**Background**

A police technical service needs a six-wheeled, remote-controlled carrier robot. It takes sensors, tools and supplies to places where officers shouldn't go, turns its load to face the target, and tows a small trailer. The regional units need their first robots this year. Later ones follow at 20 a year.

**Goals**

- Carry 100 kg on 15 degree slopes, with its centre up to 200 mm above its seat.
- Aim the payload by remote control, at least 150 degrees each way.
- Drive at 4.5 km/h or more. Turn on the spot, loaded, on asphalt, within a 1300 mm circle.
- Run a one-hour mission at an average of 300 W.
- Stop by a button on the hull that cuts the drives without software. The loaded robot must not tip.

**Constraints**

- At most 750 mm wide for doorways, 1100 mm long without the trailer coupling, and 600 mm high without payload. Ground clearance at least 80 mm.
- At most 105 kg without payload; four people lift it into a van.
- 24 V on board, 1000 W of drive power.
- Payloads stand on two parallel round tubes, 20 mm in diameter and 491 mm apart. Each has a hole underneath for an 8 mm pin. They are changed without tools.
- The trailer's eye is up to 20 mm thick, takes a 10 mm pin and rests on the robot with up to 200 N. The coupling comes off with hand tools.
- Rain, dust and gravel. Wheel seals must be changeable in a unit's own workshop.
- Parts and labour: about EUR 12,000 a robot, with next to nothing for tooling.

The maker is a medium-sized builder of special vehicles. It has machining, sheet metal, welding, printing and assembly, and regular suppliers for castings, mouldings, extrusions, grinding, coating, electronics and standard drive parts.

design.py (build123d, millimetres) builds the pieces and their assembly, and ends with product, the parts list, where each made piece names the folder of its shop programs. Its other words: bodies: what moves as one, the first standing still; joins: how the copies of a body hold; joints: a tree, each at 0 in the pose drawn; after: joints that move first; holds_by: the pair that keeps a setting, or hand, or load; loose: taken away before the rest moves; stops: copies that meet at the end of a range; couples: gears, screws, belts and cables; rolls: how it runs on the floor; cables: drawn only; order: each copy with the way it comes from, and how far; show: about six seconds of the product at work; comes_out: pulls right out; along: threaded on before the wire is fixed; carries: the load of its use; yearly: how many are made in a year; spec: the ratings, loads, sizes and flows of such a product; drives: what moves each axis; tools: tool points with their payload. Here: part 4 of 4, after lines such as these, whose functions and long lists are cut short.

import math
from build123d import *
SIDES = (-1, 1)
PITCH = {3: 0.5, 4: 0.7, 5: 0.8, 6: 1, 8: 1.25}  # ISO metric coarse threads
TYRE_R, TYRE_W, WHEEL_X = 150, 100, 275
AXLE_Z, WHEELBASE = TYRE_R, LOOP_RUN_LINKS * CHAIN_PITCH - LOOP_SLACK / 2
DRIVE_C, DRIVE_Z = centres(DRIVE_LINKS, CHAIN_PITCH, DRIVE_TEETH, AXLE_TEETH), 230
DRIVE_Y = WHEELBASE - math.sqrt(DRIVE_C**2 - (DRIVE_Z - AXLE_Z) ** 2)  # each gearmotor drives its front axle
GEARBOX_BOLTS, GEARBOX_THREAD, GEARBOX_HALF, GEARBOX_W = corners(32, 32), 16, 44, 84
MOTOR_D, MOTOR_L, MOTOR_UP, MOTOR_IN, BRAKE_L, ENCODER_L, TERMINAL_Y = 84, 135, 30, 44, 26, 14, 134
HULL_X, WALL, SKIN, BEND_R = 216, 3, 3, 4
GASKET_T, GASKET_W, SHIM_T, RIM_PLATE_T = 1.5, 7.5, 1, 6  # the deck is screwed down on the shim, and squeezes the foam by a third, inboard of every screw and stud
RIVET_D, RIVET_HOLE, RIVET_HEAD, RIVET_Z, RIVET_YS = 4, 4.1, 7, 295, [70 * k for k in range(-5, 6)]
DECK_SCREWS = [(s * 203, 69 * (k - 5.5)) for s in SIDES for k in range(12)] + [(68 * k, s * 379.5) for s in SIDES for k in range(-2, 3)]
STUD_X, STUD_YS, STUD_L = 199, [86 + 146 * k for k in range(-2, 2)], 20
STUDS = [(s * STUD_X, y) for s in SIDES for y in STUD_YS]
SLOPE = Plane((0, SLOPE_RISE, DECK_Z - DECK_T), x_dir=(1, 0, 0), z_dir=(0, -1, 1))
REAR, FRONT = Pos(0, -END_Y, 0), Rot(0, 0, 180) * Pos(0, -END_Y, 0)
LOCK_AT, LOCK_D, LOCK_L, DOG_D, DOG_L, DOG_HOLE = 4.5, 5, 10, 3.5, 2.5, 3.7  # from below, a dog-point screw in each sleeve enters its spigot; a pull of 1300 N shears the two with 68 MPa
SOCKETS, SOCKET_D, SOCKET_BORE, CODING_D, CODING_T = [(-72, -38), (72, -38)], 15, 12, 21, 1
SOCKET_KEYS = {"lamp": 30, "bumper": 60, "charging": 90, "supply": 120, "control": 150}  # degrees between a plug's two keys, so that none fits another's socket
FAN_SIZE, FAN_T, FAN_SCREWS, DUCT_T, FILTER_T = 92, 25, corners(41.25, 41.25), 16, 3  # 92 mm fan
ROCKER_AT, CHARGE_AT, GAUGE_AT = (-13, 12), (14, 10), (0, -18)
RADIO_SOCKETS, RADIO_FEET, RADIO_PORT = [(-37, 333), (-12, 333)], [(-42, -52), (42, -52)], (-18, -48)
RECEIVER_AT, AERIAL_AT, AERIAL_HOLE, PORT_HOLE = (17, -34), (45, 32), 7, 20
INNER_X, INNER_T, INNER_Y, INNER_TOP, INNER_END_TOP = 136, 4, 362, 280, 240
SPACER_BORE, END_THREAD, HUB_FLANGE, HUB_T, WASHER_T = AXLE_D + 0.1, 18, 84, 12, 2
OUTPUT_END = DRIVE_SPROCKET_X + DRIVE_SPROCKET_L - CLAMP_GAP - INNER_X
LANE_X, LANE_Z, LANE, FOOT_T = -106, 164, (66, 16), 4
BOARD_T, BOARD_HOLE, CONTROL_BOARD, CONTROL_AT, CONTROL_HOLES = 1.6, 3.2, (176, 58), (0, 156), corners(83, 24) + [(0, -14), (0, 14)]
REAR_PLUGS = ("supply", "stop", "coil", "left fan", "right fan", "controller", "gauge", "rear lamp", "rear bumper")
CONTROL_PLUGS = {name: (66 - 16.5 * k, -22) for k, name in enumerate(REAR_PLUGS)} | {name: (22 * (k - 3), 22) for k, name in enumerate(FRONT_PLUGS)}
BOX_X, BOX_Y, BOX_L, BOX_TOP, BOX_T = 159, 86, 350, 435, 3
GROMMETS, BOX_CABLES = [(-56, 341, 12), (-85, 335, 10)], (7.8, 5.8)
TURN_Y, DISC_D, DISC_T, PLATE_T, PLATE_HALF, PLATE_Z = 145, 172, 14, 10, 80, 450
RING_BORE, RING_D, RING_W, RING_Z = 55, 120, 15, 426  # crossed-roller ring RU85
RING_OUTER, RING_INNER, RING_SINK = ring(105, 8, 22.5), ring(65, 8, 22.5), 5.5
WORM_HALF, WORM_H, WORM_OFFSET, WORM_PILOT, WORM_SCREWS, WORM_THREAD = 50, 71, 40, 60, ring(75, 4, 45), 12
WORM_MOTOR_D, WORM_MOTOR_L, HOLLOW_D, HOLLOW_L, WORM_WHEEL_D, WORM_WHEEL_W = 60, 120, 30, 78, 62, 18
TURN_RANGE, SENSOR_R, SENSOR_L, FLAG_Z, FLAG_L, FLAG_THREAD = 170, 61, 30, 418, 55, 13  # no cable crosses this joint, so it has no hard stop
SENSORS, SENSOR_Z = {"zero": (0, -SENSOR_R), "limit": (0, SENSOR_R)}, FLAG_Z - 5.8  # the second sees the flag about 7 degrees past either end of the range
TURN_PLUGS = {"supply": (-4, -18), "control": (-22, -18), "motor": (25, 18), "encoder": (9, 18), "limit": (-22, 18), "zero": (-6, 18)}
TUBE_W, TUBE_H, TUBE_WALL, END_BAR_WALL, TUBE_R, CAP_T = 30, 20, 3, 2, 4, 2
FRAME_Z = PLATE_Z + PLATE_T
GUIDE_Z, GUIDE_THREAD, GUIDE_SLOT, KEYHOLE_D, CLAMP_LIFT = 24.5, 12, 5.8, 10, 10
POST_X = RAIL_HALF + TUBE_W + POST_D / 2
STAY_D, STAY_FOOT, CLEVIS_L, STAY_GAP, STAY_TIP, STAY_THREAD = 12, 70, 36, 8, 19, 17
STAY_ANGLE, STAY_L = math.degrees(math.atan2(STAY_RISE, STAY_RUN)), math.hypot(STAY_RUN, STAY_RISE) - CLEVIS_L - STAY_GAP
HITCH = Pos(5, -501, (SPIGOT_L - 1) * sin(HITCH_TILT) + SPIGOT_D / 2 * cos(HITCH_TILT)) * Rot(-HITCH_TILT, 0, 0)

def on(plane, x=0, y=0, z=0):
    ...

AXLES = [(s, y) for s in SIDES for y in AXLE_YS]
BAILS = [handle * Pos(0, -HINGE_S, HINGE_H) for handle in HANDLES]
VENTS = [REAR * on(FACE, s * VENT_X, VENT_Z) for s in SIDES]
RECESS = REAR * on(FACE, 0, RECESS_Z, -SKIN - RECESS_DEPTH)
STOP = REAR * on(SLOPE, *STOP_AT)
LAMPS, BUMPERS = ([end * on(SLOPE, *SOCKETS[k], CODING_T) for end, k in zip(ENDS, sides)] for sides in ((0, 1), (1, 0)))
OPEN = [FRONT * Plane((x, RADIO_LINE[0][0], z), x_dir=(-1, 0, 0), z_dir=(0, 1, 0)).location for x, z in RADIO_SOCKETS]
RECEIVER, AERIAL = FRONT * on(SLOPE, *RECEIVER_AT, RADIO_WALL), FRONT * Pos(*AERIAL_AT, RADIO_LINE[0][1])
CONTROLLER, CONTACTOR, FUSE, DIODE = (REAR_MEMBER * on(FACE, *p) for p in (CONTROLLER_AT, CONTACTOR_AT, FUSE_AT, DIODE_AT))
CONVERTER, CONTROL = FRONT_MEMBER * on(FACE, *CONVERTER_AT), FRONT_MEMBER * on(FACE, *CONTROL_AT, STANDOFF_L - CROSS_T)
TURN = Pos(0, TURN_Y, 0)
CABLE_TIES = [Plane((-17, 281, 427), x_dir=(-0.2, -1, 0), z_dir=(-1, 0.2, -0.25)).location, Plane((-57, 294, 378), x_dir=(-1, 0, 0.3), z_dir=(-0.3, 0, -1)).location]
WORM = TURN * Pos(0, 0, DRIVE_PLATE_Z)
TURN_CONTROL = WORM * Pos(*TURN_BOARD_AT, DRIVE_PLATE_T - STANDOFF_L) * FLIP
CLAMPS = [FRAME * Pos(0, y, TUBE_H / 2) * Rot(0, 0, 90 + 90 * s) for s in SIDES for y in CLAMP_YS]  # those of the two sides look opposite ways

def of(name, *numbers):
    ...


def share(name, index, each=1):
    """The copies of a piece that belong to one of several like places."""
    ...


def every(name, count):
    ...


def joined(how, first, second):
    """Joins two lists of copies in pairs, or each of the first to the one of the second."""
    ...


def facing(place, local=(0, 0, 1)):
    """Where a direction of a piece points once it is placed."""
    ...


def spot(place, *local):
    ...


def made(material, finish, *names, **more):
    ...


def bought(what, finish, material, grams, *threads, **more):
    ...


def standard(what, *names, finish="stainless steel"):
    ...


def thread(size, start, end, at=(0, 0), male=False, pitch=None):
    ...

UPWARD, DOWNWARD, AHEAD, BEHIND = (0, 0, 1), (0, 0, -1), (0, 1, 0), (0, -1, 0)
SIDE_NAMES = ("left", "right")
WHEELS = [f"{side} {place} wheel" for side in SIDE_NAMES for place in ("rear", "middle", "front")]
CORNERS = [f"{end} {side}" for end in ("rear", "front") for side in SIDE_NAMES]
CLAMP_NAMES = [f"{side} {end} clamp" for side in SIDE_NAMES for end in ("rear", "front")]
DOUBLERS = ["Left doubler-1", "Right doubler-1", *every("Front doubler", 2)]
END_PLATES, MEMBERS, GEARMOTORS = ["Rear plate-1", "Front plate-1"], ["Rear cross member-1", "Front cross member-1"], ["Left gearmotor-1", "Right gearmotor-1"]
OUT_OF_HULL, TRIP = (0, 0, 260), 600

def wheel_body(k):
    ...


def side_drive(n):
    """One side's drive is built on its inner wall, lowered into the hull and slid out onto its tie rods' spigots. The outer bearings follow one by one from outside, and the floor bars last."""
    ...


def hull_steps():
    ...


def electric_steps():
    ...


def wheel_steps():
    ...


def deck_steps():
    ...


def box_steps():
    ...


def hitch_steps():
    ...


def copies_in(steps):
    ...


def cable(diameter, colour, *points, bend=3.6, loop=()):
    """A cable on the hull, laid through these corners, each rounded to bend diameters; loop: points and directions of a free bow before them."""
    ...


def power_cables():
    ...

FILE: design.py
def signal_cables():
    plug = {name: spot(CONTROL, *at, BOARD_T) for name, at in CONTROL_PLUGS.items()}
    straight = lambda place, x, y, z, run: (spot(place, x, y, z + run), spot(place, x, y, z))
    rocker, fans = Pos(ROCKER_AT), [straight(vent, -s * 30, -42, -SKIN - DUCT_T - FAN_T, -22) for s, vent in zip(SIDES, VENTS)]
    rear = {"supply": straight(RECESS * rocker, 0, -3, -17, -24), "stop": straight(STOP, 0, 0, -36, -20), "coil": straight(CONTACTOR, -12, -24, 46, 24), "left fan": fans[0], "right fan": fans[1],
            "controller": straight(CONTROLLER, 0, -28, 39, 60), "gauge": straight(RECESS, *GAUGE_AT, -20, -20), "rear lamp": straight(LAMPS[0], 0, 0, -18, -40), "rear bumper": straight(BUMPERS[0], 0, 0, -18, -40)}
    cables = []
    for k, name in enumerate(REAR_PLUGS):  # these run aft through the slots in both cross members
        start, lane_x, lane_z, turn = plug[name], LANE_X + 3 * SIDES[k % 2], 140 + 5 * k, 90 + 5 * k
        ahead, end = rear[name]
        cables.append(cable(3.5, "grey", start, (start.X, turn, start.Z), (lane_x, turn, lane_z), (lane_x, ahead.Y + (36 if "fan" in name else 0), lane_z), ahead, end))
    port = lambda dx, ds: [spot(FRONT * on(SLOPE, RADIO_PORT[0] + dx, RADIO_PORT[1] + ds), 0, 0, z) for z in (-45, 9)]
    for s, name in zip(SIDES, ("left motor", "right motor")):
        start, end = plug[name], Vector(s * (INNER_X - MOTOR_IN - 22), DRIVE_Y + GEARBOX_HALF + MOTOR_L + BRAKE_L + ENCODER_L / 2, DRIVE_Z + MOTOR_UP)
        cables.append(cable(5, "grey", start, (start.X, end.Y, start.Z), (s * 36, end.Y, end.Z), end))
    for socket, name in zip((BUMPERS[1], LAMPS[1]), ("front bumper", "front lamp")):
        start, (ahead, end) = plug[name], straight(socket, 0, 0, -18, -40)
        cables.append(cable(3.5, "grey", start, (start.X, ahead.Y - 20, start.Z), ahead, end))
    feed, outlet = (spot(CONVERTER, x, -31, 26) for x in (14, -14))
    cables.append(cable(3.5, "grey", plug["converter"], plug["converter"] + Vector(0, 40), feed + Vector(0, 24.6), feed))
    for start, socket, (low, high) in ((outlet, OPEN[0], port(-4, -2)), (plug["box"], OPEN[1], port(3, -3))):
        end = spot(socket, 0, 0, -18)
        cables.append(cable(3.5, "grey", start, (start.X, low.Y - 60, start.Z), low, high, (end.X, high.Y - 1, end.Z), end))
    low, high = port(1, 5.5)
    cables.append(cable(2, "grey", plug["receiver"], (0, low.Y - 50, plug["receiver"].Z), low, high, spot(RECEIVER, -20, RADIO_PORT[1] + 5.5 - RECEIVER_AT[1], 6)))
    # 10 A way of the fuse block to main switch and charging socket; the minus of both from the controller's battery terminal
    minus = spot(CONTROLLER, -21, 40, 37)
    for x, (ahead, end) in ((-6, straight(RECESS * rocker, 0, 3, -17, -18)), (6, straight(RECESS, CHARGE_AT[0], CHARGE_AT[1] + 3, -18, -30))):
        start = spot(FUSE, x, 24, 30)
        cables.append(cable(3, "red", start, start + Vector(0, 0, 34 + x), (start.X + 30, -374, start.Z + 34 + x), ahead, end))
    cables.append(cable(3, "black", minus, minus + Vector(0, 0, 24), (minus.X - 10, -352, minus.Z + 24), *straight(RECESS, CHARGE_AT[0], CHARGE_AT[1] - 3, -18, -20)))
    start = plug["supply"] - Vector(4, 0)
    cables.append(cable(3, "black", start, (start.X, 84, start.Z), (LANE_X, 84, 135), (LANE_X, -294, 135), (LANE_X - 12, -294, 150), (LANE_X - 12, -294, 215), (minus.X - 4, minus.Y + 3, 240), minus + Vector(-4, 3)))
    # 1 A way of the fuse block: from the controller's plus, at the return diode's anode, to the precharge pin of the control board
    tap, fuse_in, fuse_out = spot(DIODE, -4.5, -6.5, 14), spot(FUSE, -13, 24, 14), spot(FUSE, -18, 16, 30)
    cables.append(cable(3, "red", tap, (fuse_in.X, tap.Y, tap.Z), fuse_in))
    start = plug["controller"] - Vector(4, 0)
    cables.append(cable(2, "red", start, (start.X, 87, start.Z), (LANE_X, 87, fuse_out.Z), (LANE_X, fuse_out.Y, fuse_out.Z), fuse_out))
    for k, s in enumerate(SIDES):
        hole, foot = spot(AERIAL, 0, -0.6 * s, 0), spot(RECEIVER, 14 + 3 * k, 0, 12)
        cables.append(cable(1, "black", foot, (hole.X, hole.Y, hole.Z - 14), hole + Vector(0, 0, 12), hole + Vector(-(70, 35)[k], 0, 12), hole + Vector(-(146, 72)[k], 14 * k, -6), bend=9))
    return cables


def box_cables():
    plug = {name: spot(TURN_CONTROL, *at, BOARD_T) for name, at in TURN_PLUGS.items()}
    below = lambda p, z: Vector(p.X, p.Y, z)
    cables, wall = [], BOX_Y + BOX_L / 2
    for (x, z, _), d, s, socket, name, colour in zip(GROMMETS, BOX_CABLES, SIDES, OPEN, ("supply", "control"), ("#4a4a4c", "#c8c8c4")):
        start = spot(socket, 0, 0, 56)
        loop = [(start, BEHIND), ((start.X + 6, wall + 29 - s, 376), (0, -0.3, 1)), *[(spot(tie, s * (sum(BOX_CABLES) - d) / 2, 0, 0), facing(tie)) for tie in CABLE_TIES]]
        cables.append(cable(d, colour, (x, wall + 4, z), (x, wall - 22, z), below(plug[name], z), plug[name], bend=30 / d, loop=loop))
    motor, encoder = (spot(WORM, WORM_OFFSET - r, -WORM_HALF - y, -WORM_H / 2) for r, y in ((WORM_MOTOR_D / 2, 54), (20, WORM_MOTOR_L + ENCODER_L / 2)))
    cables += [cable(5, "grey", plug["motor"], below(plug["motor"], motor.Z), motor), cable(3.5, "grey", plug["encoder"], below(plug["encoder"], encoder.Z), encoder - Vector(40, 0), encoder)]
    for name, low, round_gearbox in (("zero", 350, []), ("limit", 355, [(-110, TURN_Y + SENSOR_R, 355), (-110, plug["limit"].Y, 355)])):
        start = spot(TURN, *SENSORS[name], SENSOR_Z - SENSOR_L)
        cables.append(cable(3, "grey", start, below(start, low), *round_gearbox, below(plug[name], low), plug[name]))
    return cables


BLACK, STEEL, GREY = "#151517 paint", "zinc steel", "grey plastic"
WHEEL = "pneumatic wheel 4.00-4, diamond tread, with tube and steel rim of two welded halves"
HANDLE = "sprung folding chest handle 120 mm with rubber grip"
GEARMOTOR = "DC motor 24 V 500 W with thermistor and right-angle gear 25:1 for 60 Nm, output 425 W, 120 rpm, 34 Nm, spring brake 1.25 Nm and encoder"
WORM_MOTOR = "DC motor 12 V 2.5 A with encoder, first stage and self-locking worm gearbox size 40, hollow shaft 20 H7, 3 rpm, 30 Nm, holds 100 Nm"
STOP_BUTTON = "emergency stop button 22 mm, latching, NC 24 V 6 A"
SLEWING = "sealed, preloaded crossed-roller bearing RU85 UU, 55 x 120 x 15"
LARGE_WASHER = bought("large washer ISO 7093 M8, 8.4x24x2", "blackened steel", "steel", 6)
SOCKET = {use: bought(f"push-pull panel socket M15 x 1, 10 A, with sprung cap, keys {angle} degrees apart", "#b4b4b0 paint", "brass", 24, thread(SOCKET_D, 0, -18, male=True, pitch=1)) for use, angle in SOCKET_KEYS.items()}
PLUG = {use: f"push-pull cable plug 10 A with bend relief, keys {angle} degrees apart" for use, angle in SOCKET_KEYS.items()}

product = {
    "name": "Six-wheeled carrier robot with turntable frame and hitch",
    "yearly": 20,
    "pieces": {
        **made("aluminium 5052-H32", BLACK, "Floor", "Side wall", "Ledge", "Rear plate", "Front plate", "Recess tray", "Recess cheek", "Deck", "Left doubler", "Right doubler", "Front doubler", "Lug",
               "Low bracket", "High bracket", "Radio cover", "Box flange", "Box hood", "Box side", "Carrier plate"),
        **made("aluminium 5052-H32", BLACK, "Deck rim", threads=[thread(size, RIM_PLATE_T, 0, p) for size, points in ((4, DECK_SCREWS), (6, STUDS)) for p in points]),
        **made("aluminium 5052-H32", "aluminium", "Deck shim", "Battery tray", "Battery strap", "Rear cross member", "Front cross member", "Drive plate"),
        **made("aluminium 6061-T6", BLACK, "Socket sleeve", "Bow tube", "Outer housing", "Hub", "Turntable disc", "Top plate"),
        **made("aluminium 6061-T6", "aluminium", "Inner wall", "Floor bar", "Tie rod", "Inner housing", "Spindle", "Drive pillar", "Slide post"),
        **made("steel C45", "blackened steel", "Axle"),
        **made("stainless steel 304", "stainless steel", "Clip", "Short spacer"),
        **made("mild steel S235", BLACK, "Rail bush", "Locating pin", "Tube cap", "Clamp nut", "Clamp sleeve", "Clamp hook", "Hitch bush", "Hitch arm", "Jaw plate", "Jaw back", "Pin guide", "Pin collar", "Hitch pin", "Pin loop"),
        **made("structural steel S355", BLACK, "Frame rail", "Frame end bar", "Clamp tab", "Hitch bar"),
        **made("mild steel S235", BLACK, "Stay", threads=[thread(6, STAY_L + STAY_TIP, STAY_L + STAY_TIP - STAY_THREAD, male=True)]),
        **made("PA12", "#1c1c1e plastic", "Louvre", "Fan duct", "Radio housing"),
        **made("acetal (POM)", "white plastic", "Chain slide"),
        **made("foam", "black foam", "Deck gasket", "Filter mat", "Battery pad", "End pad", "Side pad"),
        **made("FR4", "green", "Control board", "Turntable board"),
        "Tyre": bought(WHEEL, "#2a2a2a rubber", "rubber NR", 1100),
        "Inner tube": bought(WHEEL, "black rubber", "rubber", 180),
        "Inner rim": bought(WHEEL, BLACK, "steel", 300),
        "Outer rim": bought(WHEEL, BLACK, "steel", 300),
        **{name: bought(GEARMOTOR, "dark grey paint", "aluminium", 4900, *[thread(8, 0, -GEARBOX_THREAD, p) for p in GEARBOX_BOLTS]) for name in ("Left gearmotor", "Right gearmotor")},
        "Gearmotor shaft": bought(GEARMOTOR, "steel", "steel", 310, thread(8, OUTPUT_END, OUTPUT_END - END_THREAD)),
        "Axle sprocket": bought("double sprocket for two single chains 08B-1, 2 x 16 teeth 29 apart, 48 long, supplied with bore 20 H7 and keyway", "blackened steel", "steel C45", 480),
        "Drive sprocket": bought("sprocket 08B-1, 12 teeth, 40 long, bore 20 H7 with keyway", "blackened steel", "steel C45", 215),
        "Axle chain": bought("roller chain ISO 606 08B-1, 66 links with connecting link", "steel", "steel", 580),
        "Drive chain": bought("roller chain ISO 606 08B-1, 44 links with connecting link", "steel", "steel", 385),
        "Wear tape": bought("self-adhesive polyurethane wear tape 50 x 1", "clear", "TPU", 32),
        **dict.fromkeys(("Long key", "Spindle key"), bought("parallel key DIN 6885 A 6x6x45", "steel", "steel C45", 12)),
        **dict.fromkeys(("Hub key", "Output key"), bought("parallel key DIN 6885 A 6x6x36", "steel", "steel C45", 10)),
        "Circlip": bought("internal circlip DIN 472 47x1.75", "blackened steel", "spring steel", 7, flexible=True),
        "Shaft seal": bought("shaft seal DIN 3760 AS 28x40x7", "black rubber", "rubber NBR", 8),
        "Rain seal": bought("shaft seal with dust lip 80x95x8", "black rubber", "rubber NBR", 25),
        **dict.fromkeys(("End washer", "Gearmotor washer", "Slide washer"), LARGE_WASHER),
        "Tie washer": bought("thick washer DIN 7349 M6, 6.4x17x3", "blackened steel", "steel", 4.6),
        **standard("BEARING 6204", "Bearing outer ring", "Bearing inner ring", finish="steel"),  # sealed, 2RS, clearance C3
        "Slewing outer ring": bought(SLEWING, "steel", "bearing steel 100Cr6", 620),
        "Slewing inner ring": bought(SLEWING, "steel", "bearing steel 100Cr6", 380, *[thread(5, RING_W, 0, p) for p in RING_INNER]),
        "Worm gearmotor": bought(WORM_MOTOR, "dark grey paint", "aluminium", 2650, *[thread(6, 0, -WORM_THREAD, p) for p in WORM_SCREWS]),
        "Worm shaft": bought(WORM_MOTOR, "steel", "steel", 230),
        "Limit sensor": bought("inductive sensor M8 x 1, 12 V, NPN, 2 mm", "stainless steel", "stainless steel", 12, thread(8, 0, -SENSOR_L, male=True, pitch=1)),
        "Handle plate": bought(HANDLE, BLACK, "steel", 190),
        "Handle bail": bought(HANDLE, "stainless steel", "stainless steel", 95),
        "Handle grip": bought(HANDLE, "#202020 rubber", "rubber EPDM", 14),
        "Star knob": bought("three-lobe knob M6 with brass bush", "black plastic", "PA6", 10, thread(6, 0, 16)),
        "Wing screw": bought("wing screw DIN 316 M8x50", STEEL, "steel", 32, thread(8, 0, -50, male=True)),
        "Clevis": bought("clevis DIN 71752 G6x24 with folding spring pin", STEEL, "steel", 26, thread(6, 0, CLEVIS_L - 24)),
        "Red plug": bought("flanged protective plug 20 mm", "#d8202a plastic", "TPE", 1),
        "Lock screw": bought("dog-point set screw ISO 4028 M5x10 with locking patch", "blackened steel", "steel", 1, thread(LOCK_D, 0, DOG_L - LOCK_L, male=True)),
        "Ledge rivet": bought("countersunk solid rivet 4 x 10", BLACK, "aluminium", 0.4, set=True),
        "Grille": bought("round snap-in vent grille 45 mm", "black plastic", "ASA", 5),
        "Large grommet": bought("strain-relief grommet for a 12 mm hole and 8 mm cable", "black rubber", "rubber EPDM", 1),
        "Small grommet": bought("strain-relief grommet for a 10 mm hole and 6 mm cable", "black rubber", "rubber EPDM", 1),
        "Port grommet": bought("grommet for a 20 mm hole in a 6 mm wall", "black rubber", "rubber EPDM", 2),
        "Edge strip": bought("grommet strip for 3 mm sheet", "black rubber", "rubber EPDM", 3),
        "Deck stud": bought("stud DIN 938 M6x20", "blackened steel", "steel", 5, thread(6, 0, -STUD_L - RIM_PLATE_T, male=True)),
        "Aerial grommet": bought("grommet for a 7 mm hole", "black rubber", "rubber EPDM", 0.3),
        "Cable tie": bought("cable tie 3.6 x 140", "black plastic", "PA6", 0.2),
        "Stop switch": bought(STOP_BUTTON, "black plastic", "PA6", 25, thread(22, 0, -14, male=True, pitch=1)),
        "Stop mushroom": bought(STOP_BUTTON, "#e0242c plastic", "PA6", 8),
        "Stop nut": bought("lock nut M22 x 1", "black plastic", "PA6", 2, thread(22, 0, 5, pitch=1)),
        "Main switch": bought("snap-in rocker switch 24 V 16 A", "#b03020 plastic", "PA6", 5),
        "Battery gauge": bought("snap-in battery gauge 24 V, ten bars", "black plastic", "ABS", 15),
        **{f"{use.capitalize()} socket": socket for use, socket in SOCKET.items()},
        "Yellow coding ring": bought("coding washer for a socket M15, yellow", "#e6d040 plastic", "PA6", 0.2),
        "Red coding ring": bought("coding washer for a socket M15, red", "#d8404a plastic", "PA6", 0.2),
        "Socket nut": bought("panel nut M15 x 1", "nickel", "brass", 3, thread(SOCKET_D, 0, 3, pitch=1)),
        "Supply plug": bought(PLUG["supply"], "chrome", "brass", 28),
        "Black boot": bought(PLUG["supply"], "black rubber", "TPU", 2),
        "Control plug": bought(PLUG["control"], "chrome", "brass", 28),
        "Green boot": bought(PLUG["control"], "#1fa05a rubber", "TPU", 2),
        "Fan": bought("fan 92 x 25, 24 V 3 W", "black plastic", "PBT-GF30", 95),
        "Battery": bought("sealed lead battery 12 V 17 Ah", GREY, "ABS", 5500),
        "Motor controller": bought("two-channel DC motor controller 24 V, 2 x 60 A, current limit, serial input", "aluminium", "aluminium", 380),
        "Contactor": bought("main contactor 24 V 100 A, coil 7 W", "black plastic", "PA6", 350),
        "Fuse block": bought("three-way fuse block 32 V with fuses 80 A and 10 A on one input, and 1 A on an input of its own", "black plastic", "PA6", 70),
        "Return diode": bought("diode module 100 V 100 A with insulated base", "black plastic", "PA6", 30),
        "Converter": bought("potted DC converter 24 V to 12 V 5 A", "aluminium", "aluminium", 220),
        "Receiver": bought("radio receiver 2.4 GHz, 5 V, fail-safe, two wire aerials", "black plastic", "ABS", 12),
        **standard("ISO10642 M3x8", "Duct screw"),
        **standard("ISO10642 M4x10", "Deck screw"),
        **standard("ISO4762 M3x8", "Cover screw"),
        **standard("ISO4762 M4x8", "Doubler screw"),
        **standard("ISO4762 M4x10", "Bow screw", "Radio screw"),
        **standard("ISO4762 M4x12", "Handle screw"),
        **standard("ISO4762 M5x8", "Pin screw"),
        **standard("ISO4762 M5x16", "Ring screw"),
        **standard("ISO4762 M5x16", "Guide screw", finish="blackened steel"),  # set and locked with its head 0.2 off the tab
        **standard("ISO4762 M5x20", "Plate screw", "Bar screw"),
        **standard("ISO4762 M5x30", "Rail screw"),
        **standard("ISO4762 M6x14", "Worm screw"),
        **standard("ISO4762 M6x16", "Centre screw"),
        **standard("ISO4762 M6x20", "Disc screw"),
        **standard("ISO4762 M6x45", "Pillar screw"),
        **standard("ISO4762 M6x55", "Flag screw", finish=STEEL),  # its head passes 0.8 mm over the sensors
        **standard("ISO4762 M8x16", "Wheel screw"),
        **standard("ISO4762 M8x16", "End screw", finish="blackened steel"),
        **standard("ISO4762 M8x35", "Hitch screw"),
        **standard("ISO4017 M8x20", "Gearmotor screw", finish=STEEL),  # class 8.8 at 24 Nm: their friction holds three times the chain's pull
        **standard("ISO4017 M8x80", "Slide screw", finish=STEEL),  # hexagon heads: both ends take a spanner from above
        **standard("ISO7380 M3x8", "Board screw"),
        **standard("ISO7380 M4x8", "Clip screw"),
        **standard("ISO7380 M4x14", "Vent screw"),
        **standard("ISO7380 M5x10", "Member screw"),
        **standard("ISO7380 M5x12", "Tray screw", "Strap screw"),
        **standard("ISO7380 M5x16", "Floor screw"),
        **standard("ISO7380 M6x12", "Housing screw"),
        **standard("ISO7380 M6x14", "Tie screw"),
        **standard("ISO7380 M6x16", "Flange screw"),
        **standard("TAPPING 4.2x38", "Fan screw"),
        **standard("ISO4032 M6", "Stay nut"),
        **standard("ISO4035 M8x1", "Sensor nut"),
        **standard("ISO10511 M4", "Unit nut"),
        **standard("ISO7040 M5", "Tray nut"),
        **standard("ISO7040 M8", "Slide nut", "Jaw nut"),
        **standard("ISO7089 M8", "Hitch washer"),
        **standard("ISO7089 M5", "Bar washer"),
        **standard("CLINCH M4", "Clinch nut", "Face nut", "Radio nut"),
        **standard("CLINCH M5", "Member nut", "Bar nut"),
        **standard("CLINCH M6", "Flange nut"),
        **standard("STUD M4x15", "Unit stud"),
        **standard("STANDOFF M3x12", "Stand-off"),
        **standard("INSERT M4x8", "Duct insert", finish="brass"),
        **standard("INSERT M3x6", "Cover insert", "Small duct insert", finish="brass"),
        **standard("ORING 16x2.5", "Spigot O-ring", finish="black rubber"),
    },

    "bodies": {
        "hull": ["Floor-1"],
        **{wheel: wheel_body(k) for k, wheel in enumerate(WHEELS)},
        **{f"{side} output": share("Gearmotor shaft", n) + share("Output key", n) + share("Drive sprocket", n) + share("End washer", 12 + n) + share("End screw", 12 + n) for n, side in enumerate(SIDE_NAMES)},
        "turntable": ["Spindle-1", "Slewing inner ring-1", *share("Ring screw", 1, 8), "Spindle key-1", "Worm shaft-1", "Flag screw-1", "Top plate-1", *every("Plate screw", 6), *every("Centre screw", 2),
                      *every("Frame rail", 2), *every("Rail bush", 6), *every("Rail screw", 6), *every("Frame end bar", 2), *every("Locating pin", 2), *every("Tube cap", 4), *every("Clamp tab", 4), *every("Clamp nut", 4)],
        **{f"{corner} handle": share("Handle bail", k) + share("Handle grip", k) for k, corner in enumerate(CORNERS)},
        **{f"{name} screw": share("Wing screw", k) for k, name in enumerate(CLAMP_NAMES)},
        **{name: share("Clamp sleeve", k) + share("Clamp hook", k) + share("Guide screw", k) for k, name in enumerate(CLAMP_NAMES)},
        "hitch": copies_in(hitch_steps()),
    },
    # All welds are TIG; the deck rim is welded from above and dressed flush. Screws and studs are set with thread locker, which also seals their threads through hull and rim; outer housings and turntable disc are bedded in sealant
    "joins": [
        *joined("weld", END_PLATES + every("Side wall", 2), ["Floor-1"]), *joined("weld", END_PLATES + every("Side wall", 2), ["Deck rim-1"]),
        *[[plate, wall, "weld"] for plate in END_PLATES for wall in every("Side wall", 2)],
        *joined("weld", every("Socket sleeve", 4), END_PLATES), *joined("weld", every("Recess cheek", 2) + ["Rear plate-1"], ["Recess tray-1"]), *joined("weld", every("Recess cheek", 2), ["Rear plate-1"]),
        *joined("weld", every("Lug", 4), DOUBLERS), *joined("weld", every("Low bracket", 2) + every("High bracket", 2), every("Bow tube", 2)),
        *joined("weld", every("Box side", 2) + ["Box flange-1"], ["Box hood-1"]), *joined("weld", every("Box side", 2), ["Box flange-1"]),
        *joined("weld", every("Box side", 2) + ["Box hood-1"], ["Carrier plate-1"]),
        *[[rail, bar, "weld"] for rail in every("Frame rail", 2) for bar in every("Frame end bar", 2)],
        *joined("solder", every("Rail bush", 6), every("Frame rail", 2)), *joined("solder", every("Hitch bush", 3), ["Hitch bar-1"]), *joined("solder", every("Locating pin", 2), every("Frame end bar", 2)),
        *[join for name in ("Tube cap", "Clamp tab", "Clamp nut") for join in joined("weld", every(name, 4), every("Frame end bar", 2))],
        *joined("weld", every("Clamp hook", 4), every("Clamp sleeve", 4)),
        *joined("weld", of("Tube cap", 5, 6), ["Hitch bar-1"]), *joined("weld", every("Stay", 2), every("Hitch arm", 2)), ["Pin loop-1", "Hitch pin-1", "weld"],
        *joined("weld", every("Jaw plate", 2), ["Jaw back-1"]), *joined("weld", ["Pin guide-1", "Pin collar-1"], every("Jaw plate", 2)),
        *joined("press", share("Bearing outer ring", 1, 6), every("Outer housing", 6)), *joined("press", every("Bearing inner ring", 12), 2 * every("Axle", 6)),
        ["Rain seal-1", "Turntable disc-1", "press"], *joined("press", every("Drive pillar", 4), ["Carrier plate-1"]),
        *joined("stake", every("Ledge rivet", 2 * len(RIVET_YS)), every("Ledge", 2)), *joined("press", every("Flange nut", 24), every("Side wall", 2)), *joined("press", every("Bar nut", 8), every("Inner wall", 2)),
        *joined("press", every("Shaft seal", 6), every("Outer housing", 6)), *joined("snap", every("Circlip", 6), every("Outer housing", 6)),
        *joined("press", every("Clinch nut", 20), END_PLATES), *joined("press", of("Clinch nut", *range(21, 29)), ["Deck-1"]), *joined("press", every("Stand-off", 10), ["Front cross member-1"] * 6 + ["Drive plate-1"] * 4),
        *joined("press", every("Face nut", 8), END_PLATES), *joined("press", ["Face nut-9", *every("Radio nut", 2)], ["Front plate-1"]),
        *joined("press", every("Member nut", 8), every("Inner wall", 2)), *joined("press", of("Member nut", 9, 10), MEMBERS), *joined("press", every("Unit stud", 12), MEMBERS[:1] * 10 + MEMBERS[1:] * 2),
        *joined("press", every("Duct insert", 8), every("Fan duct", 2)), *joined("press", every("Small duct insert", 4), every("Fan duct", 2)), *joined("press", every("Cover insert", 4), ["Radio housing-1"]),  # melted in with a hot iron
        ["Supply plug-1", "Supply socket-1", "press"], ["Control plug-1", "Control socket-1", "press"],  # held by their own push-pull latches
        *joined("press", every("Red plug", 4), every("Socket sleeve", 4)),
        *joined("snap", every("Grille", 4), ["Front plate-1"]), *joined("snap", ["Main switch-1", "Battery gauge-1"], ["Recess tray-1"]), *joined("snap", ["Large grommet-1", "Small grommet-1"], ["Box hood-1"]),
        ["Aerial grommet-1", "Radio cover-1", "snap"], ["Port grommet-1", "Front plate-1", "snap"], *joined("snap", every("Edge strip", 2), MEMBERS),
        *joined("glue", every("Deck stud", len(STUDS)), ["Deck rim-1"]), *joined("glue", every("Guide screw", 4), every("Clamp hook", 4)), ["Flag screw-1", "Spindle-1", "glue"],  # with high-strength thread locker, since no head seats them
        ["Deck gasket-1", "Deck rim-1", "glue"], ["Battery pad-1", "Battery strap-1", "glue"], *joined("glue", every("End pad", 2), MEMBERS), *joined("glue", every("Side pad", 2), ["Battery tray-1"]),
        ["Receiver-1", "Radio housing-1", "glue"], *joined("glue", every("Wear tape", 2), ["Floor-1"]),
    ],
    "joints": [
        *[{"name": wheel, "type": "hinge", "on": "hull", "moves": wheel, "at": [s * WHEEL_X, y, AXLE_Z], "axis": [-1, 0, 0]} for wheel, (s, y) in zip(WHEELS, AXLES)],
        *[{"name": f"{side} output", "type": "hinge", "on": "hull", "moves": f"{side} output", "at": [s * INNER_X, DRIVE_Y, DRIVE_Z], "axis": [-1, 0, 0]} for side, s in zip(SIDE_NAMES, SIDES)],
        {"name": "turntable", "type": "hinge", "on": "hull", "moves": "turntable", "at": [0, TURN_Y, RING_Z + RING_W / 2], "axis": UPWARD, "range": [-TURN_RANGE, TURN_RANGE]},
        # A hand raises a bail; the spring inside the bought handle folds it back
        *[{"name": f"{corner} handle", "type": "hinge", "on": "hull", "moves": f"{corner} handle", "at": bail.position, "axis": facing(bail, (1, 0, 0)), "range": [0, 90], "holds_by": "hand"} for corner, bail in zip(CORNERS, BAILS)],
        *[{"name": f"{name} screw", "type": "screw", "on": "turntable", "moves": f"{name} screw", "at": spot(clamp, -POST_X, 0, 0), "axis": UPWARD, "pitch": PITCH[8], "range": [0, 360 * TUBE_H / PITCH[8]], "comes_out": True} for name, clamp in zip(CLAMP_NAMES, CLAMPS)],
        *[{"name": name, "type": "slide", "on": "turntable", "moves": name, "at": spot(clamp, -POST_X, 0, 0), "axis": UPWARD, "range": [0, CLAMP_LIFT], "after": {f"{name} screw": 360 * CLAMP_LIFT / PITCH[8]}, "holds_by": "hand"} for name, clamp in zip(CLAMP_NAMES, CLAMPS)],
        {"name": "hitch", "type": "slide", "on": "hull", "moves": "hitch", "at": HITCH.position, "axis": BEHIND, "range": [0, TRIP], "loose": True},
    ],
    "stops": [
        *[{"joint": f"{corner} handle", "at": at, "between": share("Handle bail", k) + share("Handle plate", k)} for k, corner in enumerate(CORNERS) for at in (0, 90)],
        *[{"joint": name, "at": at, "between": share("Clamp sleeve", k) + share(other, k)} for k, name in enumerate(CLAMP_NAMES) for at, other in ((0, "Clamp nut"), (CLAMP_LIFT, "Wing screw"))],
    ],
    "couples": [
        *[{"follows": f"{side} {follower}", "drive": f"{side} {driver} wheel", "between": [copy, f"Axle sprocket-{3 * n + axle}"], "belt": chain} for n, side in enumerate(SIDE_NAMES) for follower, copy, driver, axle, chain in (
            ("output", f"Drive sprocket-{n + 1}", "front", 3, f"Drive chain-{n + 1}"), ("middle wheel", f"Axle sprocket-{3 * n + 2}", "front", 3, f"Axle chain-{2 * n + 2}"),
            ("rear wheel", f"Axle sprocket-{3 * n + 1}", "middle", 2, f"Axle chain-{2 * n + 1}"))],
    ],
    # Wheels: 1.6 Nm x 25 x 0.85 = 34 Nm at 26 A (75 at 55 A), x 16/12 x 0.97, at 90 rpm or 5.1 km/h. With the payload, 15 degrees ask 41 Nm a side.
    # A turn on the spot on asphalt (0.8) asks 36 Nm empty, and 75 at 43 A for its few seconds with the payload; the windings' thermistors lower the current limit from 110 C.
    # Stopping: with the payload's centre up to 220 mm over the frame, and the frame turned forward, the robot tips at 0.39 g. The controller ramps at 0.25 g, and the spring brakes
    # give 1.25 x 25 x 16/12 / 0.82 = 50 Nm a side, or 0.35 g, so a stop by the button leaves all wheels down. They hold 45 degrees empty (48 Nm) and 20 loaded; loaded, it is rated for 15.
    # While the frame stands more than 45 degrees off its zero, or its angle is unknown, the control board limits the rearward torque of both sides together to 100 Nm, so that the ramp can't tip the robot on a slope.
    # Turntable: 30 Nm (40 at 3.3 A) at 3 rpm. The payload, 99 mm off its axis, asks 25 on 15 degrees; the worm holds 100, against 34 in a stop by the button and 67 at the wheels' peak.
    "drives": [
        *[{"joint": f"{side} front wheel", "by": [GEARMOTORS[n], f"Gearmotor shaft-{n + 1}"], "rated": 44, "peak": 97, "speed": 540, "brake": True} for n, side in enumerate(SIDE_NAMES)],
        {"joint": "turntable", "by": ["Worm gearmotor-1", "Worm shaft-1"], "rated": 30, "peak": 40, "speed": 18},
    ],
    "rolls": {"along": AHEAD, "wheels": [[wheel, f"Tyre-{k + 1}"] for k, wheel in enumerate(WHEELS)]},
    "tools": [{"on": "Top plate-1", "at": [0, TURN_Y, FRAME_Z + TUBE_H], "payload_kg": 100}],
    "carries": [{"on": every("Frame end bar", 2), "newtons": 1000}],
    # 24 V, 34 Ah: two strings of two batteries; 80 A fuse, contactor, controller (2 x 60 A, limited to 55 A); 10 mm2, and 6 mm2 to each motor. The return diode across the contactor takes braking current back to the batteries.
    # 24 V, 10 A fuse: charging socket, and through the main switch the control board (5.5 A). Its 3 A fuse feeds both fans, the gauge and the 5 V; both lamp sockets have a self-resetting 1.1 A fuse and a short-proof switch of their own.
    # 24 V behind the board's 7 A fuse and the stop button: contactor coil (0.3 A) and both brakes (0.5 A each), switched on the board and cut fast by 22 V clamps, and the converter (2.7 A); opening the button drops them all.
    # It also precharges the controller through 47 ohms and a lead of its own, behind the fuse block's 1 A fuse; the processor reads that voltage, closes the contactor only once it is up, and sees a welded contact.
    # 5 V, 0.5 A from the board: processor, receiver, both motor encoders and thermistors (in the brake cables), serial line to the controller; bumper sockets and serial lines to the box, behind resistors and clamps for 30 V.
    # 12 V, 5 A from the converter, which the stop button also cuts: box socket, black cable, turntable board (bridge limited to 3.3 A), worm gearmotor with its encoder, zero and limit sensor.
    "cables": power_cables() + signal_cables() + box_cables(),
    "order": hull_steps() + side_drive(0) + side_drive(1) + electric_steps() + wheel_steps() + deck_steps() + box_steps() + hitch_steps(),
    "show": [
        {"move": {"roll": TRIP, "hitch": TRIP}, "seconds": 1.5},
        {"move": {"turntable": 90}, "seconds": 1.5},
        {"move": {"turntable": -90}, "seconds": 2.5},
        {"move": {"turntable": 0, "roll": 0, "hitch": 0}, "seconds": 1.5},
    ],
    "spec": {
        "grams": 81500,
        "size": [650, None, None],
        "volts": 24,
        "watts": 1000,
    },
}
